# Folding backgammon case

**Who and why**
Players who take a set to a friend's house, a club or on holiday want one case that is both board and luggage. Loose boards and bags of pieces get lost and spill.

**Product**
A backgammon set that folds into a small attaché-style case with a carrying handle. It includes 30 checkers in two colours, four dice, a doubling cube and two dice cups.

**Volume**
5,000 sets a year.

**Size and mass**
- Shut, with the handle out for carrying: within 410 × 340 × 60 mm
- Complete set: 2 kg at most

**Play**
- Opens flat on a table, with the two playing surfaces level within 1 mm
- Checkers at least 25 mm across and 10 g each
- Six checkers fit side by side in each half; stacks of five may face each other
- Checkers slide freely: no step above 0.3 mm on the playing surface
- Dice and cube of common trade size; each cup takes two dice and is quiet

**Carrying**
- All pieces stow inside; checkers and dice keep their places when carried
- Handle takes 100 N, with finger room 70 mm wide and 30 mm deep
- Stands upright when put down
- Shut rims meet within 0.5 mm
- Stays shut when shaken; opens with no more than 12 N from each thumb

**Abuse and environment**
- Open, with one half over the table's edge, it survives a 20 N lean on that half's far edge
- Homes and cars, from dry winters to damp summers

**Our shop**
We make cases and boxed games, with joinery, cutting, sewing, printing and assembly in house. Regular suppliers cover metal and plastic parts, finishing, packaging and hardware.

## Design

**Thirty checkers set the box**

I start with the checker, because everything else is a multiple of it. At 30 mm across and 8 mm thick it is comfortable to pick up. With a 0.5 mm recess in each face, it holds about 5,040 mm³. In aluminium that is 13.6 g. Acetal would give about 7 g and miss the 10 g target. Brass would give 43 g, or 1.3 kg for thirty, and break the 2 kg limit. So the checkers are aluminium, with a coloured leatherette disc in each face.

Six abreast need 180 mm, so the field is 183 mm wide. Two facing stacks of five need 300 mm, and I make the field 350 mm long.

Storage comes next. Thirty checkers on edge make a row 240 mm long. A channel across one end would need that plus a dice pocket, at least 270 mm. With the handle and feet inside the 340 mm limit, only about 253 mm is left inside the walls. Along the front wall there is 350 mm: two rows of 125 mm, two blocks of 25 mm over their covers, and a 50 mm pocket between them. The pocket is 31 mm wide, so five 15 mm dice lie in one layer.

Across the tray I now have 183 mm of field, a 6 mm covered divider, a 31 mm channel and two 10 mm finished walls: 240 mm. The length is 370 mm.

**Two equal trays**

A deep tray with a thin lid would give simpler storage, but its surfaces would open at different levels. Two trays of equal height, 26 mm each, with the hinge axis in the plane of their rims, open level. The two hinge walls become the bar. Shut, there is 43 mm between the fields. That takes a 42 mm cup on its side, and the checkers, which stand 30 mm high.

The case hangs from its front wall, so in the hand the checkers drop against the divider. A disc bears at its mid-height, 15 mm above the floor; the divider stands 20.5 mm above it. The shut dividers are 2 mm apart, too little for an 8 mm checker to escape. A block in the lid comes within 14 mm of the pocket blocks, so a 15 mm die cannot pass.

Moulded trays would need two large tools and still want a covering to look like an attaché case. I choose mitred pine frames on 3 mm MDF floors, wrapped in 0.5 mm PU leatherette. The floor sits in a rebate and ties the four mitres together. The pine is 8.5 mm thick: a 9.5 mm screw through a 0.9 mm hinge leaf stops 0.4 mm short of its inner face.

**What fits between the open halves**

Leaves screwed to the rims would lie on the bar, where hit checkers rest. I put them on the outer faces of the hinge walls, where only the knuckles show during play. The case also stands on that side, so it needs feet. The knuckles reach 3.9 mm from the wall when shut, so the feet are 4 mm high, and the open gap is 4.2 mm to clear them. Feet and screws are staggered so that they pass their opposite numbers.

The 20 N lean is the hard case. The half turns about the hinge until the feet meet the facing wall, 20 mm below the axis. With the lid over the edge, its own weight adds about 5 N at 122 mm. The pull on the hinges is (20 × 242 + 5 × 122) / 20 = 272 N, or 136 N each. It acts 4.5 mm from the screw line, where 25 mm of 0.9 mm steel is left between the holes: 136 × 4.5 / (25 × 0.9² / 6) = 181 MPa. With the base over the edge instead, its fittings and 30 checkers add about 5 N near the front wall: (20 × 242 + 5 × 122 + 5 × 220) / 20 = 328 N, or about 220 MPa in each leaf. DC01 yields at about 200 MPa and could bend, so the leaves are HC340LA, which yields at 340 MPa or more. Prying about the leaf's lower edge puts 136 × 17 / 12.5 / 2 = 92 N on each screw, or about 111 N with the base over the edge.

**A catch that forgives wood**

An over-centre loop needs a set preload, and a wrapped wooden box swells and scatters too much for that. I use a sprung lever on the base and a steel keeper on the lid. The keeper's tongue rides down a 30° ramp until a tooth drops 1.4 mm into its window, with 0.3 mm of play. The tooth bears 0.6 mm further out than the lever's pin, so a pull on the lid draws it in.

The spring has 0.5 mm wire, a 4.5 mm mean diameter and three active coils, about 2 N/mm. Fitted 2.3 mm short of its free length, it pushes with 4.6 N. The button sits over it, so a thumb needs 4.6 N at first and about 8 N at full travel, before friction.

**The handle**

A U-shaped core of glass-filled nylon swings on two pins, 117 mm apart. Its most stressed section is the middle, 18.5 × 4 mm. At 100 N the stress there is 50 × 58.5 / (4 × 18.5² / 6) = 13 MPa, low for this material, which takes about 100 MPa even when damp. Foam and leatherette make the grip and carry nothing.

Wood screws from outside would hang the case on threads in softwood. I run M3 screws from inside, through 9 mm washers, into zinc mounts. The most loaded screw takes 27 N, about 0.5 MPa under its washer; pine bears about 2 MPa across the grain. The heads sink below the wall's inner face and the lining hides them.

**Making it 5,000 times a year**

- The walls are planed strip, mitre-sawn, rebated and drilled. Floors, dividers and blocks are sawn MDF. The dividers and blocks are cut 1 mm short, so they drop in without fitting, and their soft covers hide the gap.
- Skins, linings, fields and points are cut with steel-rule dies. The points are inlaid in openings in the field: glued on top, they would stand up 0.5 mm.
- Hinge leaves and keepers come from progressive dies, which ask for one thickness and holes clear of the bends.
- Mounts, catch plates and levers are die-cast zinc with draft, then drilled and plated.
- The handle core is moulded, with side pins for its eyes.
- Checkers are turned from bar.
- Cups are sawn PVC tube with felt inside and a PVC leatherette wrap. The 35 mm bore passes two dice side by side, 33.5 mm corner to corner.
- I buy dice, cube, screws, washers, pins, brads and feet.

**Order of assembly**

Each frame is glued and pinned round its floor, then wrapped. The handle goes on next, while its screws can still be reached. Field, channel floor, lining, divider and blocks follow. Catches, keepers, hinge leaves and feet are screwed on last. The halves are laid together and the hinge pins squeezed in, each held by a knurl in one knuckle. Checkers and cups are made up apart.

**Check against the brief**

- Size: met, 370 × 307 × 52 mm with the handle straight out.
- Mass: met by calculation, about 1.6 kg.
- Level surfaces: met as drawn, with no step; to be tested on real trays.
- Checkers: met, 30 mm and over 13 g.
- Six abreast and facing stacks of five: met, with 3 mm and 50 mm over.
- Smooth surface: flush as drawn, 0.5 mm points in a 0.5 mm field, against 0.3 mm allowed; the scatter between rolls is to be measured.
- Dice and cups: 15 mm is a common size for dice, and two fit a cup; whether the doubling cube is stocked so small must be asked of its supplier. Quietness to be tested.
- Stowage: met for checkers and dice when carried by the handle. The lid's channels are 137 mm long over 120 mm rows, so the end checkers can lean over if the case is turned lid-down. This stays open; a lid block of 99 mm instead of 75 would cut those channels to 125 mm. The cups lie loose on the field, with only 1 mm of headroom.
- Handle: 100 N met by calculation in the core and under the washers; the glued frame is to be tested. Finger room met, 38 mm deep at the middle and over 36 mm at the ends of the 70 mm width.
- Standing: it rests on four feet, but I estimate that it tips at about 7°; to be tested.
- Rim gap: about 0.4 mm from the play in catch and hinge, but in a dry winter it can pass 0.5 mm. Between the screws of catch and keeper lie 26 mm of pine across the grain; at about 0.2% per 1% of moisture, drying by 4% adds 0.2 mm, which makes 0.6 mm. The tooth needs a sloped underside that takes up the play; then to be tested.
- Staying shut when shaken: to be tested.
- Thumb force: about 8 N by calculation; friction to be tested.
- Lean of 20 N: to be tested first, for the leaves and for the screws in pine. By calculation the leaves reach 181 of 340 MPa with the lid over the edge, and about 220 with the base there and all the checkers in its channel.
- Dry and damp: to be tested, as is the heat of a parked car, for which the glues must first be chosen; rigid PVC softens near 75 °C.

One trade-off remains. The mount screws are sealed under the lining, so they get thread lock. A worn handle is changed by driving out its pins.

design.py (build123d, millimetres) builds the pieces and their assembly, and ends with product, the parts list, where each made piece names the folder of its shop programs. Its other words: bodies: what moves as one, the first standing still; joins: how the copies of a body hold; joints: a tree, each at 0 in the pose drawn; after: joints that move first; holds_by: the pair that keeps a setting, or hand, or load; loose: taken away before the rest moves; lifted: off the floor for this move; stops: copies that meet at the end of a range; springs: their two ends; order: each copy with the way it comes from, and how far; show: about six seconds of the product at work; yearly: how many are made in a year; spec: the ratings, loads, sizes and flows of such a product; turn: leaves its place by turning.

FILE: design.py
"""Folding backgammon case, lying open, with its checkers, dice and cups."""
from math import cos, radians, tan

from build123d import *


# Each half: a mitred pine frame on an MDF floor, wrapped and lined in leatherette
LENGTH, WIDTH, HEIGHT = 370, 240, 26
HIDE = 0.5  # thickness of the leatherette
CORE, EASE = 8.5, 1  # pine wall and the radius of its edges
FLOOR, REBATE, BACKER = 3, 4.5, 0.5
BRAD_D, BRAD_L, BRAD_PILOT, BRAD_Z = 1, 20, 0.9, (10, 19)  # two pin each mitre
SEAM = 0.3  # left between two cut edges
MITRE, LAP, GLUE = 0.05, 10, 0.1  # the skin's mitres close to a hairline, and tabs lap round its corners
WALL, DECK = CORE + 3 * HIDE, HIDE + FLOOR
FIELD_Z = DECK + BACKER + HIDE
FLOOR_L, FLOOR_W = (size - 2 * (HIDE + CORE - REBATE + SEAM) for size in (LENGTH, WIDTH))
INNER_L, INNER_W, LINING_H = LENGTH - 2 * WALL, WIDTH - 2 * WALL, HEIGHT - FIELD_Z - EASE - HIDE

# Field, channel and blocks
CHANNEL, DIVIDER, DIVIDER_H = 31, 5, 21
GROOVE_W, GROOVE = DIVIDER + 0.2, FLOOR / 2  # houses the divider, which bears the checkers when the case is carried
FIELD_W = INNER_W - CHANNEL - DIVIDER - 2 * HIDE
FIELD_Y, CHANNEL_Y = (INNER_W - FIELD_W) / 2, (CHANNEL - INNER_W) / 2
DIVIDER_Y = CHANNEL_Y + (CHANNEL + DIVIDER) / 2 + HIDE
TUCK = 0.2  # field and channel floor run so far under lining and divider cover, which hide their play
FIELD, CHANNEL_FLOOR = ((INNER_L + 2 * TUCK, width + 2 * TUCK) for width in (FIELD_W, CHANNEL))
FIT = 1  # divider and blocks are sawn so much short; their soft covers overhang the gap
DIVIDER_L, BLOCK_W, BLOCK_Y = INNER_L - FIT, CHANNEL - FIT, CHANNEL_Y + FIT / 2
POINT_APEX, POINT_W, POINT_TIP, POINT_PITCH = 156, 27.5, 2, 30.2  # the tip is rounded off short of the apex
POCKET, BLOCK_L, BLOCK_H = 50, 24, 16
BLOCK_X = (POCKET + BLOCK_L) / 2 + HIDE
LID_BLOCK_L, LID_BLOCK_H = 75, 12  # shut, it leaves less than a die over the pocket blocks

# Fittings: x runs along the wall, -y out of it
SCREW_D, SCREW_L, SCREW_HOLE, PILOT_D = 2.2, 9.5, 2.5, 1.5  # ST2.2 tapping screws
HINGE_X, HINGE_L, GAP = 135, 30, 4.2
LEAF, LEAF_T, NOTCH, CURL, KNUCKLE, KNUCKLE_BORE = 17, 0.9, 2.2, 275, 7.3, 1.8
KNUCKLES = (-HINGE_L / 2, (HINGE_L / 4 - KNUCKLE) / 2)  # where each begins
CRANK, STAND_OFF = 15, (GAP - KNUCKLE_BORE) / 2 - LEAF_T  # the knuckles are cranked off the wall, for room for feet and screw heads
CRANK_Z = -STAND_OFF / tan(radians(CRANK))
LEAF_HOLES = [(-11, -4.5), (4, -4.5)]  # one close under each knuckle
HINGE_PIN_D, KNURL_D, KNURL_L = 1.7, 1.9, 6
FEET_X, FEET_Z, FOOT_D, FOOT_H, FOOT_SEAT = (-94, 106), 6, 9, 4, 1.5  # staggered; shut, they stand higher than the knuckles
PAST_FLAT = 0.5  # lifted, the case opens so much further, until its feet meet the facing wall

# Sprung catches: the tooth of a rocking lever snaps into the keeper's tongue, and a thumb on its button lets it go
CATCH_X, LEVER_W, LEVER_OUT, TOOTH_W, PLATE_W, PLATE_T = 139, 14, 4, 3, 27, 1.5
PIVOT_OUT, PIVOT_Z, LUG_R, LUG_W = 2.3, 13.5, 2, 10.4  # the lever's pin in the plate's lug
AXLE_D, AXLE_GRIP, AXLE_RIDGE, AXLE_HOLE = 2, 2.1, 0.3, 2.2  # ISO 8742 pin: its grooved middle is tight in the lug, its ends are free in the lever
PLATE_H, PLATE_HOLES, PLATE_Z = 7.5, 20, 7.5
LEVER_TOP, LEVER_TAIL, WEB, CHEEK_T, HEEL, BUTTON_D, BUTTON_H = 14, 11, 1.2, 1.6, 5.5, 8.5, 1.4
THROAT, RAMP, LATCH_PLAY, LEVER_OPEN = 2.7, 30, 0.3, 16
COIL_D, COIL_WIRE, COILS, COIL_L, COIL_FREE, COIL_SEAT, COIL_FLOOR = 5, 0.5, 3, 6, 8.3, 5.5, 0.7
KEEPER_T, TONGUE_W, TONGUE_H, TONGUE_R, WINDOW_W, WINDOW_H, WINDOW_TOP = 1.5, 14, 6, 3, 4.5, 3.5, 4
KEEPER_Z, KINK_Z, KINK, WINDOW_R = 17.5, -3, 12, 0.4
TONGUE = Pos(0, 0, KINK_Z) * Rot(KINK, 0, 0) * Pos(0, 0, -KINK_Z)
SEAT = (TONGUE * Pos(0, -KEEPER_T, WINDOW_TOP)).position  # the tooth bears further out than its pin, so a pull draws it in
TOOTH_Z = HEIGHT - SEAT.Z + LATCH_PLAY - PIVOT_Z

# Handle: a flat core with two eyes, padded and covered on both sides
HANDLE_X, HANDLE_OUT, HANDLE_Z, DROOP, HANDLE_SWING = 58.5, 10.5, HEIGHT / 2, 5.7, 90
EYE_W, EYE_R, WELT = 13.5, 4.5, 3
SPINE, DRAFT, EYE_HOLE, EYE_DRAFT = 4, 2, 3.6, 0.6
GRIP = [  # stations from one eye to the middle: inner edge, outer edge, height of the pad
    ((HANDLE_X - EYE_W / 2, -EYE_R), (HANDLE_X + EYE_W / 2, -EYE_R), 3.2),
    ((49, -13), (64.5, -16), 4),
    ((46, -20), (59.5, -29.5), 5),
    ((40, -25), (48.5, -42), 6),
    ((29, -27.5), (32, -49.5), 6.5),
    ((15, -27.5), (16, -51.5), 6.5),
    ((0, -27.5), (0, -52), 6.5),
]
MOUNT_IN, MOUNT_FOOT, MOUNT_TOP, MOUNT_H, MOUNT_W = 13.5, 19.5, 11, 15.5, 12
MOUNT_NOSE, MOUNT_SWEEP, MOUNT_EDGE, FORK_W, FORK_FLOOR = 4, 40, 0.8, 14, 5.5
MOUNT_HOLES, BOLT_D, BOLT_L, BOLT_HOLE = (-10.3, 12.5), 3, 12, 3.4
WASHER_D, WASHER_T, WASHER_BORE, WASHER_SEAT, WASHER_SUNK = 9, 0.8, 3.2, 10, 3  # ISO 7093 washer, which spreads the screw's pull over the pine
TAP_DEPTH, TAP_DRILL, TAP_DRILL_DEPTH = 6.5, 2.5, 7.3
PIN_D, PIN_L, PIN_BORE, PIN_SUNK = 3, 24, 1.8, 0.5  # ISO 8752 spring pin as fitted (3.4 across when free)

# Playing pieces
CHECKER_D, CHECKER_H, RECESS_D, INSERT_D, CHECKER_EDGE, ROW_PITCH = 30, 8, 28, 27.8, 0.3, 8.4
DIE, DIE_EDGE, CUBE_EDGE, PIP_BALL, PIP_DEPTH, PIP_PITCH, SIX_PITCH = 15, 2.8, 1.2, 2, 0.7, 3.3, 4
CUP_D, CUP_H, CUP_BORE, CUP_SEAM = 42, 66, 35, 205
TUBE_D, FELT, CARD, CARD_D = 40, 1, 2, 36.7  # stock tube, its lining and its base
WRAP, TURN_IN = (CUP_D - TUBE_D) / 2, 6  # the wrap is turned in at both ends
TUBE_BORE, TUBE_H, CUP_FLOOR = CUP_BORE + 2 * FELT, CUP_H - 2 * WRAP, WRAP + HIDE + CARD
FELT_H = CUP_H - TURN_IN - CUP_FLOOR

# Holes in the walls, as (x, z)
SIDES = (-1, 1)
BRADS = [(s * (WIDTH / 2 - HIDE - CORE / 2), z) for s in SIDES for z in BRAD_Z]
HINGE_SCREWS = [(s * HINGE_X + x, HEIGHT + z) for s in SIDES for x, z in LEAF_HOLES]
FOOT_SCREWS = [(x, FEET_Z) for x in FEET_X]
CATCH_SCREWS = [(s * CATCH_X + k * PLATE_HOLES / 2, PLATE_Z) for s in SIDES for k in SIDES]
KEEPER_SCREWS = [(x, KEEPER_Z) for x, _ in CATCH_SCREWS]
MOUNT_SCREWS = [(s * (HANDLE_X + x), HANDLE_Z) for s in SIDES for x in MOUNT_HOLES]

# Where the playing pieces lie: x, y, and for dice the face that is up and their turn
RED_ROW, RED_FLAT = 11, [(-159.5, -179.5), (-129, -179.5), (-98.5, -179.5), (-66.5, -216.5)]
CREAM_ROW, CREAM_FLAT = 10, [(-159.5, -118), (-159.5, -149), (-129, -148.5), (74.5, -216.5), (159.5, -149)]
RED_DICE, WHITE_DICE = [(27.5, -92.5, 5, 0), (11.5, -154.5, 5, 120)], [(-12, -96, 6, -4), (27.5, -120, 3, 157)]
CUBE_AT, CUP_STANDING, CUP_LYING = (5, -113.5, 32), (68.5, -68), (-98, -58, -25)

ON_BASE = (Align.CENTER, Align.CENTER, Align.MIN)
HANGING = (Align.CENTER, Align.CENTER, Align.MAX)


def rounded(corners):
    """An outline through corners (x, y, radius)."""
    with BuildSketch() as outline:
        with BuildLine():
            FilletPolyline([c[:2] for c in corners], radius=[c[2] for c in corners], close=True)
        make_face()
    return outline.sketch


def both_sides(corners):
    return corners + [(-x, y, r) for x, y, r in reversed(corners)]


def folded(path, radius, thickness):
    """The section of a sheet whose one face follows the path; it lies to the left of it."""
    with BuildSketch() as section:
        with BuildLine():
            FilletPolyline(path, radius=radius)
            offset(amount=thickness, side=Side.LEFT)
        make_face()
    return section.sketch


def panel(length, width, thickness):
    with BuildPart() as sheet:
        with BuildSketch():
            RectangleRounded(length, width, HIDE)
        extrude(amount=thickness)
    return sheet.part


def disc(diameter, height, bore=0, seam=0):
    with BuildPart() as round_piece:
        with BuildSketch():
            Circle(diameter / 2)
            if bore:
                Circle(bore / 2, mode=Mode.SUBTRACT)
            if seam:
                Rectangle(diameter, seam, align=(Align.MIN, Align.CENTER), mode=Mode.SUBTRACT)
        extrude(amount=height)
    return round_piece.part


def wall_holes(places, diameter, start, depth):
    with BuildPart() as holes:
        with BuildSketch(Plane.XZ.offset(-start)):
            with Locations(places):
                Circle(diameter / 2)
        extrude(amount=-depth)
    return holes.part


FRONT = Pos(0, -WIDTH / 2)
BACK = Rot(0, 0, 180) * FRONT
ENDS = [Rot(0, 0, 90 * s) * Pos(0, -LENGTH / 2) for s in SIDES]


def make_floor():
    with BuildPart() as floor:
        Box(FLOOR_L, FLOOR_W, FLOOR, align=ON_BASE)
        with Locations((0, DIVIDER_Y, FLOOR)):
            Box(LENGTH, GROOVE_W, GROOVE, align=HANGING, mode=Mode.SUBTRACT)
    return floor.part


def wall(length, pilots, bolts=(), drill=PILOT_D):
    with BuildPart() as rail:
        with BuildSketch(Plane.YZ):
            with Locations((HIDE + CORE / 2, HEIGHT / 2)):
                RectangleRounded(CORE, HEIGHT - 2 * HIDE, EASE)
            with Locations((HIDE + CORE, HIDE)):  # rebate for the floor
                Rectangle(2 * REBATE, 2 * FLOOR, mode=Mode.SUBTRACT)
        extrude(amount=length / 2, both=True)
        for s in SIDES:
            split(bisect_by=Plane((s * length / 2, 0, 0), z_dir=(-s, -1, 0)))
        add(wall_holes(pilots, drill, HIDE, CORE), mode=Mode.SUBTRACT)
        for x, z in bolts:
            with Locations(Plane((x, HIDE + CORE, z), z_dir=(0, 1, 0))):
                CounterBoreHole(BOLT_HOLE / 2, WASHER_SEAT / 2, WASHER_SUNK)
    return rail.part


def make_end_wall():
    return wall(WIDTH, BRADS, drill=BRAD_PILOT)


def make_hinge_wall():
    return wall(LENGTH, HINGE_SCREWS + FOOT_SCREWS)


def make_handle_wall():
    return wall(LENGTH, CATCH_SCREWS, MOUNT_SCREWS)


def make_keeper_wall():
    return wall(LENGTH, KEEPER_SCREWS)


def flap(length, screws=(), bolts=(), tabs=False):
    """One side of a skin: up the wall, over the rim and down to the floor, mitred at both ends. Tabs lap onto the next sides."""
    rim, inner, corner, flat = HEIGHT - HIDE, HIDE + CORE, length / 2 - HIDE, HEIGHT - 2 * (HIDE + EASE + GLUE)
    with BuildPart() as side:
        with BuildSketch(Plane.YZ):
            add(folded([(inner, HIDE), (HIDE, HIDE), (HIDE, rim), (inner, rim), (inner, DECK)], EASE, HIDE))
        extrude(amount=corner - (MITRE if tabs else SEAM))
        split(bisect_by=Plane((length / 2 - MITRE, 0, 0), z_dir=(-1, -1, 0)))
        with Locations((corner - MITRE, inner + HIDE / 2, HEIGHT / 2)):
            Box(2 * inner, HIDE, flat, mode=Mode.SUBTRACT)
        if tabs:
            with BuildSketch(Plane.XY.offset(HEIGHT / 2)):
                add(folded([(length / 2 + GLUE, LAP), (length / 2 + GLUE, HIDE), (corner - EASE, HIDE)], HIDE, HIDE))
            extrude(amount=flat / 2, both=True)
        mirror(about=Plane.YZ)
        if screws:
            add(wall_holes(screws, SCREW_HOLE, 0, HIDE), mode=Mode.SUBTRACT)
        if bolts:
            add(wall_holes(bolts, BOLT_HOLE, 0, HIDE), mode=Mode.SUBTRACT)
            add(wall_holes(bolts, WASHER_SEAT, inner, HIDE), mode=Mode.SUBTRACT)
    return side.part


def skin(screws, bolts=()):
    with BuildPart() as wrap:
        Box(LENGTH - 2 * (HIDE + EASE + MITRE), WIDTH - 2 * (HIDE + EASE + MITRE), HIDE, align=ON_BASE)
        add([FRONT * flap(LENGTH, screws, bolts), BACK * flap(LENGTH, HINGE_SCREWS + FOOT_SCREWS)])
        with Locations(ENDS):
            add(flap(WIDTH, tabs=True))
    return wrap.part


def make_base_skin():
    return skin(CATCH_SCREWS, MOUNT_SCREWS)


def make_lid_skin():
    return skin(KEEPER_SCREWS)


def make_lining():
    with BuildPart() as lining:
        with BuildSketch():
            RectangleRounded(INNER_L + 2 * HIDE, INNER_W + 2 * HIDE, 2 * HIDE)
            RectangleRounded(INNER_L, INNER_W, HIDE, mode=Mode.SUBTRACT)
            Rectangle(SEAM, WIDTH, align=(Align.CENTER, Align.MAX), mode=Mode.SUBTRACT)
        extrude(amount=LINING_H)
    return lining.part


POINT = [(0, POINT_W / 2, 0), (POINT_APEX, 0, POINT_TIP), (0, -POINT_W / 2, 0)]
POINTS = [Rot(0, 0, turn) * Pos(-FIELD[0] / 2, (2.5 - k) * POINT_PITCH) for turn in (0, 180) for k in range(6)]


def make_point():
    """A die-cut tongue of leatherette, inlaid flush so that the checkers slide over it."""
    with BuildPart() as point:
        with BuildSketch():
            add(rounded(POINT))
        extrude(amount=HIDE)
    return point.part


def make_field():
    with BuildPart() as field:
        add(panel(*FIELD, HIDE))
        with Locations(POINTS):
            add(make_point(), mode=Mode.SUBTRACT)
    return field.part


def make_backer():
    return panel(*FIELD, BACKER)


def make_channel_floor():
    return panel(*CHANNEL_FLOOR, BACKER + HIDE)


def bar(width, height, length):
    with BuildPart() as core:
        with BuildSketch(Plane.XZ):
            RectangleRounded(width, height, EASE, align=(Align.CENTER, Align.MIN))
        extrude(amount=length / 2, both=True)
    return core.part


def arch(width, height, x=0):
    return [(x - width / 2, 0), (x - width / 2, height), (x + width / 2, height), (x + width / 2, 0)]


def cover(path, radii, length):
    with BuildPart() as strip:
        with BuildSketch(Plane.XZ):
            add(folded(path, radii, HIDE))
        extrude(amount=length / 2, both=True)
    return strip.part


DIVIDER_SECTION = both_sides([(DIVIDER / 2, -GROOVE, 0), (DIVIDER / 2, DIVIDER_H - EASE, 0), (DIVIDER / 2 - EASE, DIVIDER_H, 0)])
DIVIDER_COVER = arch(DIVIDER, DECK + DIVIDER_H - FIELD_Z), [EASE] * 2, INNER_L
LID_BLOCK_COVER = arch(LID_BLOCK_L, LID_BLOCK_H), [EASE] * 2, CHANNEL
POCKET_COVER = arch(BLOCK_L, BLOCK_H, -BLOCK_X) + arch(BLOCK_L, BLOCK_H, BLOCK_X), [EASE] * 6, CHANNEL


def make_divider():
    with BuildPart() as divider:
        with BuildSketch(Plane.XZ):
            Polygon(DIVIDER_SECTION, align=None)
        extrude(amount=DIVIDER_L / 2, both=True)
    return divider.part


def make_divider_cover():
    return cover(*DIVIDER_COVER)


def make_pocket_block():
    return bar(BLOCK_L, BLOCK_H, BLOCK_W)


def make_pocket_cover():
    return cover(*POCKET_COVER)


def make_lid_block():
    return bar(LID_BLOCK_L, LID_BLOCK_H, BLOCK_W)


def make_lid_block_cover():
    return cover(*LID_BLOCK_COVER)


def make_hinge_leaf():
    """Two knuckles; turned end for end, the same leaf is its own mate."""
    radius = (KNUCKLE_BORE + LEAF_T) / 2
    with BuildPart() as leaf:
        with BuildSketch(Plane.XZ.offset(-GAP / 2)):
            add(rounded(both_sides([(HINGE_L / 2, -LEAF, 1.5), (HINGE_L / 2, -NOTCH, 0)])))
            with Locations([(x, CRANK_Z) for x in KNUCKLES]):
                Rectangle(KNUCKLE, NOTCH, align=(Align.MIN, Align.MAX))
            with Locations(LEAF_HOLES):
                Circle(SCREW_HOLE / 2, mode=Mode.SUBTRACT)
        extrude(amount=LEAF_T)
        with BuildLine(Plane.YZ):
            crank = CenterArc((STAND_OFF, CRANK_Z), radius, 0, CRANK)
            curl = CenterArc((0, 0), radius, CRANK, CURL)
            Line(crank @ 1, curl @ 0)
        sweep(leaf.faces().group_by(Axis.Z)[-1])
    return leaf.part


def make_foot():
    with BuildPart() as foot:
        Cone(FOOT_D / 2, FOOT_D / 2 - 0.5, FOOT_H, align=ON_BASE)
        with Locations((0, 0, FOOT_H)):
            CounterBoreHole(SCREW_HOLE / 2, SCREW_D, FOOT_H - FOOT_SEAT)
    return foot.part


# Catch plate and lever have their origin on the pin; these outlines lie in y and z
BAR_Z, PLATE_Y, WEB_Y = PLATE_Z - PIVOT_Z, PIVOT_OUT - PLATE_T, WEB - LEVER_OUT
PLATE_BACK, WEB_BACK = Plane.XZ.offset(-PIVOT_OUT), Plane.XZ.offset(-WEB_Y)
LUG = [(PLATE_Y, -LUG_R - 0.3, 0), (-LUG_R - 0.2, -LUG_R - 0.2, LUG_R), (-LUG_R - 0.2, LUG_R + 0.2, LUG_R), (PLATE_Y, LUG_R + 0.3, 0)]
STOP = [(PLATE_Y / cos(radians(LEVER_OPEN)) + z * tan(radians(LEVER_OPEN)), z) for z in (2.1 - LEVER_TAIL, 0)]
CHEEK = [(WEB_Y, 2 - LEVER_TAIL), *STOP, (0, LUG_R), (WEB_Y, HEEL)]
TOOTH = [(WEB_Y, HEEL - 2.4, 0), (PLATE_Y, HEEL - 2.2, 0), (PLATE_Y, HEEL - 0.2, 0), (PLATE_Y - THROAT, HEEL, 0.4),
         (PLATE_Y - THROAT, TOOTH_Z, 0.4), (PLATE_Y, TOOTH_Z, 0), (PLATE_Y, TOOTH_Z + 0.4, 0),
         (PLATE_Y - (LEVER_TOP - TOOTH_Z - 0.5) * tan(radians(RAMP)), LEVER_TOP - 0.1, 1), (WEB_Y, LEVER_TOP, 0)]


def rib(outline, width, parting):
    """A cast wall across x, with draft from the parting."""
    with BuildPart() as cast:
        with BuildSketch(Plane.YZ):
            add(outline)
        extrude(amount=width / 2, both=True)
        draft(cast.faces().filter_by(Plane.YZ), parting, DRAFT / 2)
    return cast.part


def plate_casting():
    """A cross-bar for the screws and the spring, and a stem that carries the lug and stops the lever's heel."""
    low, high = BAR_Z - PLATE_H / 2, BAR_Z + PLATE_H / 2
    with BuildPart() as plate:
        with BuildSketch(PLATE_BACK):
            add(rounded(both_sides([(PLATE_W / 2, low, 2), (PLATE_W / 2, high, 2), (LUG_W / 2, high, 0.4), (LUG_W / 2, HEEL, 1)])))
            with Locations([(s * PLATE_HOLES / 2, BAR_Z) for s in SIDES]):
                Circle(SCREW_HOLE / 2, mode=Mode.SUBTRACT)
        extrude(amount=PLATE_T, taper=DRAFT / 2)
        add(rib(rounded(LUG), LUG_W, PLATE_BACK))
        with BuildSketch(PLATE_BACK.offset(COIL_FLOOR)):
            with Locations((0, BAR_Z)):
                Circle(COIL_SEAT / 2)
        extrude(amount=PLATE_T, taper=-2 * DRAFT, mode=Mode.SUBTRACT)
    return plate.part


def lever_casting():
    """The spring holds the heel under its tooth on the plate; pressed, its cheeks stop on the cross-bar."""
    with BuildSketch() as cheek:
        Polygon(CHEEK, align=None)
        Circle(LUG_R)
    with BuildPart() as lever:
        with BuildSketch(WEB_BACK):
            add(rounded(both_sides([(LEVER_W / 2, -LEVER_TAIL, 2), (LEVER_W / 2, LEVER_TOP, 2)])))
        extrude(amount=WEB, taper=DRAFT)
        fillet(lever.edges().group_by(Axis.Y)[0], WEB / 2)
        with BuildSketch(WEB_BACK):
            with Locations((0, BAR_Z)):
                Circle(BUTTON_D / 2)
        extrude(amount=WEB + BUTTON_H, taper=DRAFT)
        fillet(lever.edges().group_by(Axis.Y)[0], WEB)
        with BuildSketch(PLATE_BACK.offset(COIL_FLOOR + COIL_L)):
            with Locations((0, BAR_Z)):
                Circle(COIL_SEAT / 2)
        extrude(amount=-COIL_L, taper=-3 * DRAFT, mode=Mode.SUBTRACT)
        add(rib(rounded(TOOTH), TOOTH_W, -WEB_BACK))
        with GridLocations(LEVER_W - CHEEK_T, 0, 2, 1):
            add(rib(cheek.sketch, CHEEK_T, -WEB_BACK))
    return lever.part


def cross_drilled(casting, diameter):
    with BuildPart() as piece:
        add(casting)
        Cylinder(diameter / 2, LEVER_W, rotation=(0, 90, 0), mode=Mode.SUBTRACT)
    return piece.part


def make_catch_plate():
    return cross_drilled(plate_casting(), AXLE_D)


def make_catch_lever():
    return cross_drilled(lever_casting(), AXLE_HOLE)


def make_catch_spring():
    return disc(COIL_D, COIL_L, COIL_D - 2 * COIL_WIRE)


STRAP_Z = KEEPER_Z - HEIGHT
STRAP = [(PLATE_W / 2, STRAP_Z - PLATE_H / 2, 1.5), (PLATE_W / 2, STRAP_Z + PLATE_H / 2, 1.5), (TONGUE_W / 2, STRAP_Z + PLATE_H / 2, 1)]
STRAP_HOLES = [(s * PLATE_HOLES / 2, STRAP_Z) for s in SIDES]

def make_keeper():
    """Its tongue leans out to pass the base's rim, and rides down the lever's ramp until the tooth drops into the window."""
    tip = (TONGUE * Pos(0, 0, TONGUE_H)).position
    with BuildPart() as keeper:
        with BuildSketch(Plane.YZ):
            add(folded([(0, -HEIGHT), (0, KINK_Z), (tip.Y, tip.Z)], 2 * KEEPER_T, KEEPER_T))
        extrude(amount=PLATE_W, both=True)
        with BuildSketch(Plane.XZ):
            add(rounded(both_sides([*STRAP, (TONGUE_W / 2, TONGUE_H, 0)])))
            with Locations(STRAP_HOLES):
                Circle(SCREW_HOLE / 2, mode=Mode.SUBTRACT)
        extrude(amount=PLATE_W, both=True, mode=Mode.INTERSECT)
        fillet(keeper.faces().sort_by(Axis.Z)[-1].edges().sort_by(SortBy.LENGTH)[:2], TONGUE_R)
        with BuildSketch(TONGUE * Pos(0, 0, WINDOW_TOP) * Plane.XZ.location):
            RectangleRounded(WINDOW_W, WINDOW_H, WINDOW_R, align=(Align.CENTER, Align.MAX))
        extrude(amount=KEEPER_T, mode=Mode.SUBTRACT)
    return keeper.part


def mount_casting():
    """A fork that stands on z = 0; its outer cheek sweeps down to a long foot."""
    lean = tan(radians(DRAFT))
    with BuildPart() as mount:
        with BuildSketch(Plane.YZ) as end:
            Trapezoid(MOUNT_W, MOUNT_H, 90 - DRAFT, align=(Align.CENTER, Align.MIN))
            fillet(end.vertices().group_by(Axis.Y)[-1], MOUNT_NOSE)
        extrude(amount=2 * MOUNT_FOOT, both=True)
        with BuildSketch(Plane.XZ):
            with BuildLine():
                slope = RadiusArc((MOUNT_TOP, MOUNT_H + 1), (MOUNT_FOOT, 0), MOUNT_SWEEP)
                Polyline(slope @ 1, (-MOUNT_IN, 0), (lean * MOUNT_H - MOUNT_IN, MOUNT_H + 1), slope @ 0)
            make_face()
        extrude(amount=MOUNT_W, both=True, mode=Mode.INTERSECT)
        ends = mount.faces().sort_by(Axis.X)
        fillet([edge for face in (ends[0], ends[-1]) for edge in face.edges().sort_by(Axis.Z)[1:]], MOUNT_EDGE)
        with BuildSketch(Plane.XZ):
            add(rounded(both_sides([(FORK_W / 2, FORK_FLOOR, 0.5), (FORK_W / 2 + lean * MOUNT_H, FORK_FLOOR + MOUNT_H, 0)])))
        extrude(amount=MOUNT_W, both=True, mode=Mode.SUBTRACT)
        fillet(mount.edges(Select.NEW), MOUNT_EDGE)
    return mount.part


def make_handle_mount():
    with BuildPart() as mount:
        add(mount_casting())
        with Locations([(x, 0) for x in MOUNT_HOLES]):  # M3
            Cylinder(BOLT_D / 2, TAP_DEPTH, align=ON_BASE, mode=Mode.SUBTRACT)
            Cylinder(TAP_DRILL / 2, TAP_DRILL_DEPTH, align=ON_BASE, mode=Mode.SUBTRACT)
        with Locations(Plane((0, 0, HANDLE_OUT), z_dir=(1, 0, 0))):  # right through, so that the pin can be driven out
            Hole(PIN_D / 2)
    return mount.part


def grip(section):
    """Lofts section(width inside the welt, height of the pad) from eye to eye."""
    rows = [(Vector(a), Vector(b), h) for a, b, h in GRIP]
    rows += [(Vector(-a.X, a.Y), Vector(-b.X, b.Y), h) for a, b, h in rows[-2::-1]]
    with BuildPart() as body:
        for a, b, height in rows:
            with BuildSketch(Plane((a + b) / 2, x_dir=b - a, z_dir=(b - a).cross(Vector(0, 0, 1)))):
                add(section((b - a).length - 2 * WELT, height))
        loft()
    return body.part


def spine_section(width, _):
    return Face.make_rect(width, SPINE)


def pad_section(width, height):
    with BuildSketch() as section:
        with BuildLine():
            crown = EllipticalCenterArc((0, SPINE / 2), width / 2, height, arc_size=180)
            Line(crown @ 1, crown @ 0)
        make_face()
    return section.sketch


def cover_section(width, height):
    with BuildSketch() as section:
        with BuildLine():
            for grow in (0, HIDE):
                EllipticalCenterArc((0, SPINE / 2), width / 2 + grow, height + grow, arc_size=180)
            for s in SIDES:
                welt = [(0, SPINE / 2), (0, 0), (WELT, 0), (WELT, HIDE), (HIDE, HIDE), (HIDE, SPINE / 2)]
                Polyline([(s * (width / 2 + x), z) for x, z in welt])
        make_face()
    return section.sketch


def eye_bores(length=EYE_W):
    with BuildPart() as bore:
        with BuildSketch(Plane.YZ.offset(HANDLE_X - EYE_W / 2)):
            Circle(EYE_HOLE / 2)
        extrude(amount=length, taper=-EYE_DRAFT)
    return [bore.part, OVER * bore.part]


def make_handle_core():
    with BuildPart() as core:
        with BuildSketch():  # the eyes stay bare inside the forks
            with GridLocations(2 * HANDLE_X, 0, 2, 1):
                Rectangle(EYE_W, 2 * EYE_R)
        extrude(amount=EYE_R, both=True, taper=DRAFT)
        crests = core.edges().filter_by(Axis.X).filter_by(lambda e: abs(e.center().Z) > 1)
        fillet(crests.group_by(Axis.Y)[-1], EYE_R - 0.2)
        with GridLocations(2 * HANDLE_X, 0, 2, 1):
            Box(EYE_W - 2 * WELT, EYE_R, SPINE, align=(Align.CENTER, Align.MAX, Align.CENTER))
        add(grip(spine_section))
        add(eye_bores(), mode=Mode.SUBTRACT)
    return core.part


def make_handle_pad():
    return grip(pad_section)


def make_handle_cover():
    return grip(cover_section)


def make_checker():
    with BuildPart() as checker:
        Cylinder(CHECKER_D / 2, CHECKER_H)
        chamfer(checker.edges().filter_by(GeomType.CIRCLE), CHECKER_EDGE)
        with Locations([(0, 0, s * CHECKER_H / 2) for s in SIDES]):
            Cylinder(RECESS_D / 2, 2 * HIDE, mode=Mode.SUBTRACT)
    return checker.part


def make_insert():
    return disc(INSERT_D, HIDE)


FACE_UP = {1: Rot(0, 0, 0), 6: Rot(180, 0, 0), 2: Rot(90, 0, 0), 5: Rot(-90, 0, 0), 3: Rot(0, -90, 0), 4: Rot(0, 90, 0)}
PIPS = [(-1, 1), (1, -1), (1, 1), (-1, -1), (1, 0), (-1, 0)]


def cube(edge):
    with BuildPart() as block:
        Box(DIE, DIE, DIE)
        fillet(block.edges(), edge)
    return block.part


def make_doubling_cube():
    return cube(CUBE_EDGE)  # plain faces, for printed numerals


def make_die():
    with BuildPart() as die:
        add(cube(DIE_EDGE))
        for count, turn in FACE_UP.items():
            pips = PIPS[:count - count % 2] + [(0, 0)] * (count % 2)
            with Locations(turn.inverse() * Pos(0, 0, DIE / 2 + PIP_BALL - PIP_DEPTH)):
                with Locations([(x * PIP_PITCH, y * (SIX_PITCH if count == 6 else PIP_PITCH)) for x, y in pips]):
                    Sphere(PIP_BALL, mode=Mode.SUBTRACT)
    return die.part


def make_cup_tube():
    return disc(TUBE_D, TUBE_H, TUBE_BORE)


def make_cup_base():
    return disc(CARD_D, CARD)


def make_cup_pad():
    return disc(CUP_BORE, FELT)


def make_cup_lining():
    return disc(TUBE_BORE, FELT_H, CUP_BORE, SEAM)


def make_cup_wrap():
    """Turned over the rim and down to the felt, and under the tube, where it carries the base."""
    outside, inside = CUP_D / 2, CUP_BORE / 2
    with BuildPart() as wrap:
        with BuildSketch(Plane.XZ):
            add(folded([(outside - TURN_IN, 0), (outside, 0), (outside, CUP_H), (inside, CUP_H), (inside, CUP_H - TURN_IN)], WRAP + GLUE, WRAP))
        revolve(axis=Axis.Z)
        Box(CUP_D, SEAM, CUP_H, align=(Align.MIN, Align.CENTER, Align.MIN), mode=Mode.SUBTRACT)
    return wrap.part


def make_cup_sole():
    return disc(CARD_D, HIDE)


def make_screw():
    with BuildPart() as screw:
        with BuildSketch(Plane.XZ):
            r = SCREW_D / 2
            Polygon((0, -SCREW_L), (0.2, -SCREW_L), (r, 1.8 - SCREW_L), (r, 0), (2.1, 0), (2.1, 1), (1.4, 1.8), (0, 1.8), align=None)
        revolve(axis=Axis.Z)
    return screw.part


def make_mount_screw():
    with BuildPart() as screw:
        Cylinder(BOLT_D / 2, BOLT_L, align=HANGING)
        Cylinder(2.85, 1.65, align=ON_BASE)
        chamfer(screw.edges().sort_by(Axis.Z)[-1], 1.3)
    return screw.part


def make_mount_washer():
    return disc(WASHER_D, WASHER_T, WASHER_BORE)


def make_hinge_pin():
    with BuildPart() as pin:
        Cylinder(HINGE_PIN_D / 2, HINGE_L, align=HANGING)
        Cylinder(KNURL_D / 2, KNURL_L, align=HANGING)
    return pin.part


def make_catch_pin():
    with BuildPart() as pin:
        Cylinder(AXLE_D / 2, LEVER_W)
        with PolarLocations(AXLE_GRIP / 2 - AXLE_RIDGE, 3):  # the ridges that its three grooves throw up
            Cylinder(AXLE_RIDGE, LEVER_W / 3)
    return pin.part


def make_brad():
    return disc(BRAD_D, BRAD_L)


def make_handle_pin():
    return disc(PIN_D, PIN_L, PIN_BORE, SEAM)


BASE = Pos(0, -(WIDTH + GAP) / 2)
LID = Rot(0, 0, 180) * BASE
HALVES = (BASE, LID)
ALONG_X, INWARD, OUTWARD, OVER = Rot(0, 90, 0), Rot(-90, 0, 0), Rot(90, 0, 0), Rot(0, 180, 0)
PIVOTS = [BASE * FRONT * Pos(s * CATCH_X, -PIVOT_OUT, PIVOT_Z) for s in SIDES]
SPRINGS = [pivot * Pos(0, PIVOT_OUT - COIL_FLOOR, BAR_Z) * OUTWARD for pivot in PIVOTS]
MOUNTS = [BASE * FRONT * Pos(s * HANDLE_X, 0, HANDLE_Z) * Rot(90, 0, 90 - 90 * s) for s in SIDES]
HANDLE = BASE * FRONT * Pos(0, -HANDLE_OUT, HANDLE_Z) * Rot(DROOP, 0, 0)
END_WALLS = [half * end for half in HALVES for end in ENDS]
DIVIDERS = [half * Pos(0, DIVIDER_Y, DECK) * Rot(0, 0, 90) for half in HALVES]
BACKS = [half * BACK for half in HALVES]
SCREWS = [side * Pos(x, -plate, z) * OUTWARD for side, holes, plate in (
    (BASE * FRONT, CATCH_SCREWS, PLATE_T), (BACKS[0], HINGE_SCREWS, LEAF_T), (BACKS[0], FOOT_SCREWS, FOOT_SEAT),
    (LID * FRONT, KEEPER_SCREWS, KEEPER_T), (BACKS[1], HINGE_SCREWS, LEAF_T), (BACKS[1], FOOT_SCREWS, FOOT_SEAT)) for x, z in holes]
WASHERS = [BASE * FRONT * Pos(x, HIDE + CORE - WASHER_SUNK, z) * INWARD for x, z in MOUNT_SCREWS]
CUPS = [Pos(*CUP_STANDING, FIELD_Z) * Rot(0, 0, CUP_SEAM),
        Pos(*CUP_LYING[:2], FIELD_Z + CUP_D / 2) * Rot(0, 0, CUP_LYING[2]) * ALONG_X * Rot(0, 0, CUP_SEAM - 180)]


def checker_places(side, row, flat):
    """A row on edge from one end of the channel, then those that lie flat."""
    xs = [side * (INNER_L / 2 - (k + 0.5) * ROW_PITCH) for k in range(row)]
    return [BASE * Pos(x, CHANNEL_Y, FIELD_Z + CHECKER_D / 2) * ALONG_X for x in xs] + [Pos(*p, FIELD_Z + CHECKER_H / 2) for p in flat]


def dice_places(dice):
    return [Pos(x, y, FIELD_Z + DIE / 2) * Rot(0, 0, turn) * FACE_UP[up] for x, y, up, turn in dice]


REDS, CREAMS = checker_places(-1, RED_ROW, RED_FLAT), checker_places(1, CREAM_ROW, CREAM_FLAT)
RECESSES = [turn * Pos(0, 0, CHECKER_H / 2 - HIDE) for turn in (Rot(), OVER)]

if __name__ == "__main__":
    insert, point, die = make_insert(), make_point(), make_die()
    fields = [half * Pos(0, FIELD_Y, DECK + BACKER) for half in HALVES]
    assembly = Compound(children=[
        *[half * Pos(0, 0, HIDE) for half in HALVES] * make_floor(),  # Floor
        *END_WALLS * make_end_wall(),  # End wall
        *BACKS * make_hinge_wall(),  # Hinge wall
        BASE * FRONT * make_handle_wall(),  # Handle wall-1
        LID * FRONT * make_keeper_wall(),  # Keeper wall-1
        *[end * Pos(x, HIDE, z) * INWARD for end in END_WALLS for x, z in BRADS] * make_brad(),  # Brad
        BASE * make_base_skin(),  # Base skin-1
        LID * make_lid_skin(),  # Lid skin-1
        *[half * Pos(0, 0, FIELD_Z) for half in HALVES] * make_lining(),  # Lining
        *[half * Pos(0, FIELD_Y, DECK) for half in HALVES] * make_backer(),  # Backer
        *fields * make_field(),  # Field
        *[field * place for field in fields for place in POINTS[0::2]] * point,  # Red point
        *[field * place for field in fields for place in POINTS[1::2]] * point,  # Cream point
        *[half * Pos(0, CHANNEL_Y, DECK) for half in HALVES] * make_channel_floor(),  # Channel floor
        *DIVIDERS * make_divider(),  # Divider
        *[divider * Pos(0, 0, FIELD_Z - DECK) for divider in DIVIDERS] * make_divider_cover(),  # Divider cover
        *[BASE * Pos(s * BLOCK_X, BLOCK_Y, FIELD_Z) for s in SIDES] * make_pocket_block(),  # Pocket block
        BASE * Pos(0, CHANNEL_Y, FIELD_Z) * make_pocket_cover(),  # Pocket cover-1
        LID * Pos(0, BLOCK_Y, FIELD_Z) * make_lid_block(),  # Lid block-1
        LID * Pos(0, CHANNEL_Y, FIELD_Z) * make_lid_block_cover(),  # Lid block cover-1
        *[back * Pos(s * HINGE_X, -GAP / 2, HEIGHT) for back in BACKS for s in SIDES] * make_hinge_leaf(),  # Hinge leaf
        *[Pos(s * HINGE_X + HINGE_L / 2, 0, HEIGHT) * ALONG_X for s in SIDES] * make_hinge_pin(),  # Hinge pin
        *[back * Pos(x, 0, z) * OUTWARD for back in BACKS for x, z in FOOT_SCREWS] * make_foot(),  # Foot
        *PIVOTS * make_catch_plate(),  # Catch plate
        *PIVOTS * make_catch_lever(),  # Catch lever
        *[pivot * ALONG_X for pivot in PIVOTS] * make_catch_pin(),  # Catch pin
        *SPRINGS * make_catch_spring(),  # Catch spring
        *[LID * FRONT * Pos(-s * CATCH_X, 0, HEIGHT) for s in SIDES] * make_keeper(),  # Keeper
        *SCREWS * make_screw(),  # Screw
        *MOUNTS * make_handle_mount(),  # Handle mount
        *WASHERS * make_mount_washer(),  # Mount washer
        *[washer * Pos(0, 0, WASHER_T) for washer in WASHERS] * make_mount_screw(),  # Mount screw
        *[mount * Pos(PIN_SUNK - MOUNT_IN, 0, HANDLE_OUT) * ALONG_X for mount in MOUNTS] * make_handle_pin(),  # Handle pin
        HANDLE * make_handle_core(),  # Handle core-1
        *[HANDLE, HANDLE * OVER] * make_handle_pad(),  # Handle pad
        *[HANDLE, HANDLE * OVER] * make_handle_cover(),  # Handle cover
        *(REDS + CREAMS) * make_checker(),  # Checker
        *[place * recess for place in REDS for recess in RECESSES] * insert,  # Red insert
        *[place * recess for place in CREAMS for recess in RECESSES] * insert,  # Cream insert
        *dice_places(RED_DICE) * die,  # Red die
        *dice_places(WHITE_DICE) * die,  # White die
        Pos(*CUBE_AT[:2], FIELD_Z + DIE / 2) * Rot(0, 0, CUBE_AT[2]) * make_doubling_cube(),  # Doubling cube-1
        *[cup * Pos(0, 0, WRAP) for cup in CUPS] * make_cup_tube(),  # Cup tube
        *[cup * Pos(0, 0, WRAP + HIDE) for cup in CUPS] * make_cup_base(),  # Cup base
        *[cup * Pos(0, 0, CUP_FLOOR) for cup in CUPS] * make_cup_pad(),  # Cup pad
        *[cup * Pos(0, 0, CUP_FLOOR) for cup in CUPS] * make_cup_lining(),  # Cup lining
        *CUPS * make_cup_wrap(),  # Cup wrap
        *[cup * Pos(0, 0, WRAP) for cup in CUPS] * make_cup_sole(),  # Cup sole
    ])


def copies(name, count, batch=1):
    """The names of the batch-th lot of count copies."""
    return [f"{name}-{(batch - 1) * count + k + 1}" for k in range(count)]


def put(names, way, travel=40):
    return {"put": [names] if isinstance(names, str) else names, "from": way, "travel": travel}


def made(material, finish, *names, folder=None, **more):
    return {n: {"folder": folder or n.lower().replace(" ", "_"), "material": material, "finish": finish, **more} for n in names}


UP, DOWN, X = [0, 0, 1], [0, 0, -1], [1, 0, 0]
BLACK, BROWN, RED, CREAM = "#26241f leather", "#56402f leather", "#e5231e leather", "#f2d98a leather"
joins, order, groups = [], [], {}


def glue(names, to):
    joins.extend([name, to, "glue"] for name in names)


def group(name, *steps):
    """Builds a unit aside, and keeps the names of all that is in it."""
    order.append({"group": name, "steps": list(steps)})
    groups[name] = [c for step in steps for n in step["put"] for c in groups.get(n[1:], [n])]


def catches(angle):
    return {f"lever {n}": angle for n in (1, 2)}


# Handle and catches
for n in (1, 2):
    glue(["Handle core-1", f"Handle cover-{n}"], f"Handle pad-{n}")
    glue([f"Handle cover-{n}"], "Handle core-1")
    joins += [[f"{pin} pin-{n}", f"{seat}-{n}", "press"] for pin, seat in (("Handle", "Handle mount"), ("Catch", "Catch plate"))]
    group(f"catch {n}", put(f"Catch plate-{n}", UP), put(f"Catch spring-{n}", [0, -1, 0]), put(f"Catch lever-{n}", [0, -1, 0]), put(f"Catch pin-{n}", X))
joins.append(["Handle cover-1", "Handle cover-2", "sew"])  # lock-stitched through the welt, 2 from its edge; the thread is left out
group("handle", put("Handle core-1", UP), put("Handle pad-1", UP), put("Handle pad-2", DOWN), put("Handle cover-1", UP),
      put("Handle cover-2", DOWN), put(copies("Handle mount", 2), [0, 1, 0]), put("Handle pin-1", X, 26), put("Handle pin-2", [-1, 0, 0], 26))

# The two halves; out points from the hinge to the front wall
for n, half, front, y in ((1, "Base", "Handle wall-1", -1), (2, "Lid", "Keeper wall-1", 1)):
    out, back, ends = [0, y, 0], [0, -y, 0], copies("End wall", 2, n)
    walls, points = [front, f"Hinge wall-{n}", *ends], copies("Red point", 6, n) + copies("Cream point", 6, n)
    blocks, block_cover = (copies("Pocket block", 2), "Pocket cover-1") if n == 1 else (["Lid block-1"], "Lid block cover-1")
    handle = [put("@handle", out), put(copies("Mount washer", 4), back), put(copies("Mount screw", 4), back)] if n == 1 else []
    screws = copies("Screw", len(SCREWS) // 2, n)
    for k, end in enumerate(ends, 2 * n - 1):
        glue(walls[:2], end)
        joins += [[brad, end, "press"] for brad in copies("Brad", len(BRADS), k)]  # nailed through tight pilots
    glue([*walls, f"Backer-{n}", f"Channel floor-{n}", f"Divider-{n}"], f"Floor-{n}")
    glue([*walls, f"Floor-{n}", f"Lining-{n}"], f"{half} skin-1")
    glue([f"Field-{n}", *points], f"Backer-{n}")
    glue([f"Divider-{n}", f"Lining-{n}"], f"Divider cover-{n}")
    for part in (f"Channel floor-{n}", f"Divider cover-{n}", block_cover):
        glue(blocks, part)
    group(f"field {n}", put(f"Backer-{n}", UP), put(f"Field-{n}", UP), put(points, UP))
    group(f"divider {n}", put(f"Divider-{n}", UP), put(f"Divider cover-{n}", UP))
    # skins, covers and cup wraps are folded or rolled round their cores, not slid on
    group(half, put(f"Floor-{n}", UP), put(ends, UP), put(walls[:2], UP),
          put(copies("Brad", 4, 2 * n - 1), [-1, 0, 0]), put(copies("Brad", 4, 2 * n), X), put(f"{half} skin-1", DOWN), *handle,
          put(f"@field {n}", UP), put(f"Channel floor-{n}", UP), put(f"Lining-{n}", UP), put(f"@divider {n}", UP),
          put(blocks, UP), put(block_cover, UP), put(["@catch 1", "@catch 2"] if n == 1 else copies("Keeper", 2), out),
          put(screws[:4], out), put(copies("Hinge leaf", 2, n) + copies("Foot", 2, n), back), put(screws[4:], back))
# Parallel pliers squeeze each hinge pin in, until its knurl sits in the base leaf's end knuckle
joins += [[f"Hinge pin-{n}", f"Hinge leaf-{3 - n}", "press"] for n in (1, 2)]
order += [put("@Base", UP), put("@Lid", [0, 1, 0]), put(copies("Hinge pin", 2), X)]

# Checkers, cups and dice lie loose
for colour, first, places, row in (("Red", 0, REDS, RED_ROW), ("Cream", len(REDS), CREAMS, CREAM_ROW)):
    for k, place in enumerate(places, 1):
        body, inserts, axis = f"Checker-{first + k}", copies(f"{colour} insert", 2, k), Vector(X if k <= row else UP)
        glue(inserts, body)
        if place is not CREAMS[-1]:
            joins.append([body, "Channel floor-1" if place.position.Y < DIVIDERS[0].position.Y else "Field-1", "rests"])
        group(f"checker {first + k}", put(body, UP), put(inserts[0], axis), put(inserts[1], -axis))
for n, cup in enumerate(CUPS, 1):
    mouth = cup.z_axis.direction
    glue([f"Cup {part}-{n}" for part in ("base", "lining", "wrap")], f"Cup tube-{n}")
    glue([f"Cup pad-{n}", f"Cup sole-{n}"], f"Cup base-{n}")
    glue([f"Cup sole-{n}"], f"Cup wrap-{n}")
    group(f"cup {n}", put(f"Cup tube-{n}", UP), put(f"Cup base-{n}", -mouth), put(f"Cup sole-{n}", -mouth),
          *[put(f"Cup {part}-{n}", mouth, 70) for part in ("pad", "lining", "wrap")])
dice = copies("Red die", 2) + copies("White die", 2) + ["Doubling cube-1"]
joins += [[name, "Field-1", "rests"] for name in (*dice, "Cup wrap-2")]
order += [put([f"@{name}" for name in groups if name.startswith(("checker", "cup"))] + dice, UP, 70)]

product = {
    "name": "Folding backgammon case",
    "yearly": 5000,
    "pieces": {
        **made("MDF", "MDF", "Floor", "Divider", "Pocket block", "Lid block"),
        **made("pine", "pine", "End wall", "Hinge wall", "Handle wall", "Keeper wall"),
        **made("leather", BLACK, "Base skin", "Lid skin", "Lining", "Divider cover", "Pocket cover", "Lid block cover",
               "Handle cover", "Cup sole"),
        **made("PVC", BLACK, "Cup wrap", set=True),  # PVC leatherette, whose ends are turned in warm; its backing is left out
        **made("leather", BROWN, "Field", "Channel floor"),
        **made("leather", RED, "Red point", folder="point"), **made("leather", CREAM, "Cream point", folder="point"),
        **made("leather", RED, "Red insert", folder="insert"), **made("leather", CREAM, "Cream insert", folder="insert"),
        **made("card", "grey card", "Backer", "Cup base"),
        **made("PVC", "black plastic", "Cup tube"),
        **made("felt", "black felt", "Cup lining", "Cup pad"),
        **made("steel HC340LA", "nickel", "Hinge leaf"),
        **made("steel DC01", "nickel", "Keeper"),
        **made("stainless steel 304", "stainless steel", "Catch spring"),
        **made("zinc", "nickel", "Catch plate", "Catch lever", "Handle mount"),
        **made("PA6-GF30", "#26241f plastic", "Handle core"),
        **made("foam", "black foam", "Handle pad"),
        **made("aluminium 6061-T6", "polished aluminium", "Checker"),
        **{name: {"bought": f"{kind} {DIE} mm", "material": "melamine", "finish": finish} for name, kind, finish in (
            ("Red die", "red round-cornered game die", "#d9261c plastic"), ("White die", "white round-cornered game die", "#f0e8cf plastic"),
            ("Doubling cube", "backgammon doubling cube", "#f0e8cf plastic"))},
        "Foot": {"bought": f"screw-on case foot {FOOT_D} x {FOOT_H}", "material": "PA6", "finish": "black plastic"},
        "Brad": {"bought": f"headless brad nail {BRAD_D} x {BRAD_L}", "material": "steel", "finish": "zinc steel"},
        "Screw": {"bought": f"TAPPING {SCREW_D}x{SCREW_L}", "finish": "nickel"},
        "Mount screw": {"bought": f"ISO7380 M{BOLT_D}x{BOLT_L} with thread lock"},
        "Mount washer": {"bought": f"large washer ISO 7093 M{BOLT_D}", "material": "steel", "finish": "zinc steel"},
        "Hinge pin": {"bought": f"hinge pin {HINGE_PIN_D} x {HINGE_L}, knurled at one end", "material": "steel", "finish": "nickel"},
        "Catch pin": {"bought": f"centre-grooved pin ISO 8742 {AXLE_D} x {LEVER_W}", "material": "steel", "finish": "nickel"},
        "Handle pin": {"bought": f"slotted spring pin ISO 8752 {PIN_D} x {PIN_L}", "material": "stainless spring steel 301", "finish": "stainless steel"},
    },
    "bodies": {
        "base": ["Floor-1"],
        "lid": groups["Lid"],
        "handle": ["Handle core-1", *copies("Handle pad", 2), *copies("Handle cover", 2)],
        **{f"lever {n}": [f"Catch lever-{n}"] for n in (1, 2)},
        "cup": groups["cup 1"],
        "checker": groups["checker 30"],
    },
    "joins": joins,
    "joints": [
        # lid and handle swing below 0 only off the table; shut, the catches hold the lid, not a hand
        {"name": "lid", "type": "hinge", "on": "base", "moves": "lid", "at": [0, 0, HEIGHT], "axis": X, "range": [-PAST_FLAT, 180], "lifted": True,
         "after": {**catches(LEVER_OPEN), "cup.turn": 90, "cup.slide": 0, "checker.slide": 0}, "holds_by": "hand"},
        {"name": "handle", "type": "hinge", "on": "base", "moves": "handle", "at": HANDLE.position, "axis": [-1, 0, 0],
         "range": [DROOP - HANDLE_SWING, DROOP + HANDLE_SWING], "lifted": True, "holds_by": "hand"},
        *[{"name": f"lever {n}", "type": "hinge", "on": "base", "moves": f"lever {n}", "at": at.position, "axis": X,
           "range": [0, LEVER_OPEN]} for n, at in enumerate(PIVOTS, 1)],
        {"name": "cup", "type": "turn-slide", "on": "base", "moves": "cup", "at": [*CUP_STANDING, FIELD_Z + CUP_D / 2], "axis": UP,
         "about": [0, 1, 0], "range": {"slide": [0, 60], "turn": [0, 90]}, "after": {"cup.slide": 30}, "loose": True},
        {"name": "checker", "type": "turn-slide", "on": "base", "moves": "checker", "at": CREAMS[-1].position + (0, 1.5 * POINT_PITCH), "axis": UP,
         "range": {"slide": [0, 25], "turn": [-180, 0]}, "after": {"checker.slide": 25}, "loose": True},
    ],
    "stops": [{"joint": "lid", "at": -PAST_FLAT, "between": ["Lid skin-1", "Foot-1"]}, {"joint": "lid", "at": 180, "between": ["Lid skin-1", "Base skin-1"]},
              *[{"joint": f"lever {n}", "at": at, "between": [f"Catch lever-{n}", f"Catch plate-{n}"]} for n in (1, 2) for at in (0, LEVER_OPEN)]],
    "springs": [{"copy": f"Catch spring-{n}", "from": ["base", seat.position], "to": [f"lever {n}", (seat * Pos(0, 0, COIL_L)).position]}
                for n, seat in enumerate(SPRINGS, 1)],
    "order": order,
    "show": [
        {"move": {"cup.slide": 50, "checker.slide": 25}, "seconds": 0.4},
        {"move": {"cup.turn": 90, "checker.turn": -180}, "seconds": 0.7},
        {"move": {"cup.slide": 0, "checker.slide": 0}, "seconds": 0.4},
        {"move": {"lid": 178}, "seconds": 1.8},
        {"move": {"lid": 179, **catches(LEVER_OPEN)}, "seconds": 0.4},
        {"move": {"lid": 180}, "seconds": 0.3},
        {"move": catches(0), "seconds": 0.3},
        {"move": {"handle": 90}, "seconds": 0.7},
    ],
    "spec": {"size": [LENGTH, None, None], "grams": 1600,
             "loads": [{"on": "Handle core-1", "newtons": 100, "way": [0, -1, 0], "at": (HANDLE * Pos(GRIP[-1][0])).position},
                       {"joint": "lid", "newtons": 20}]},
}
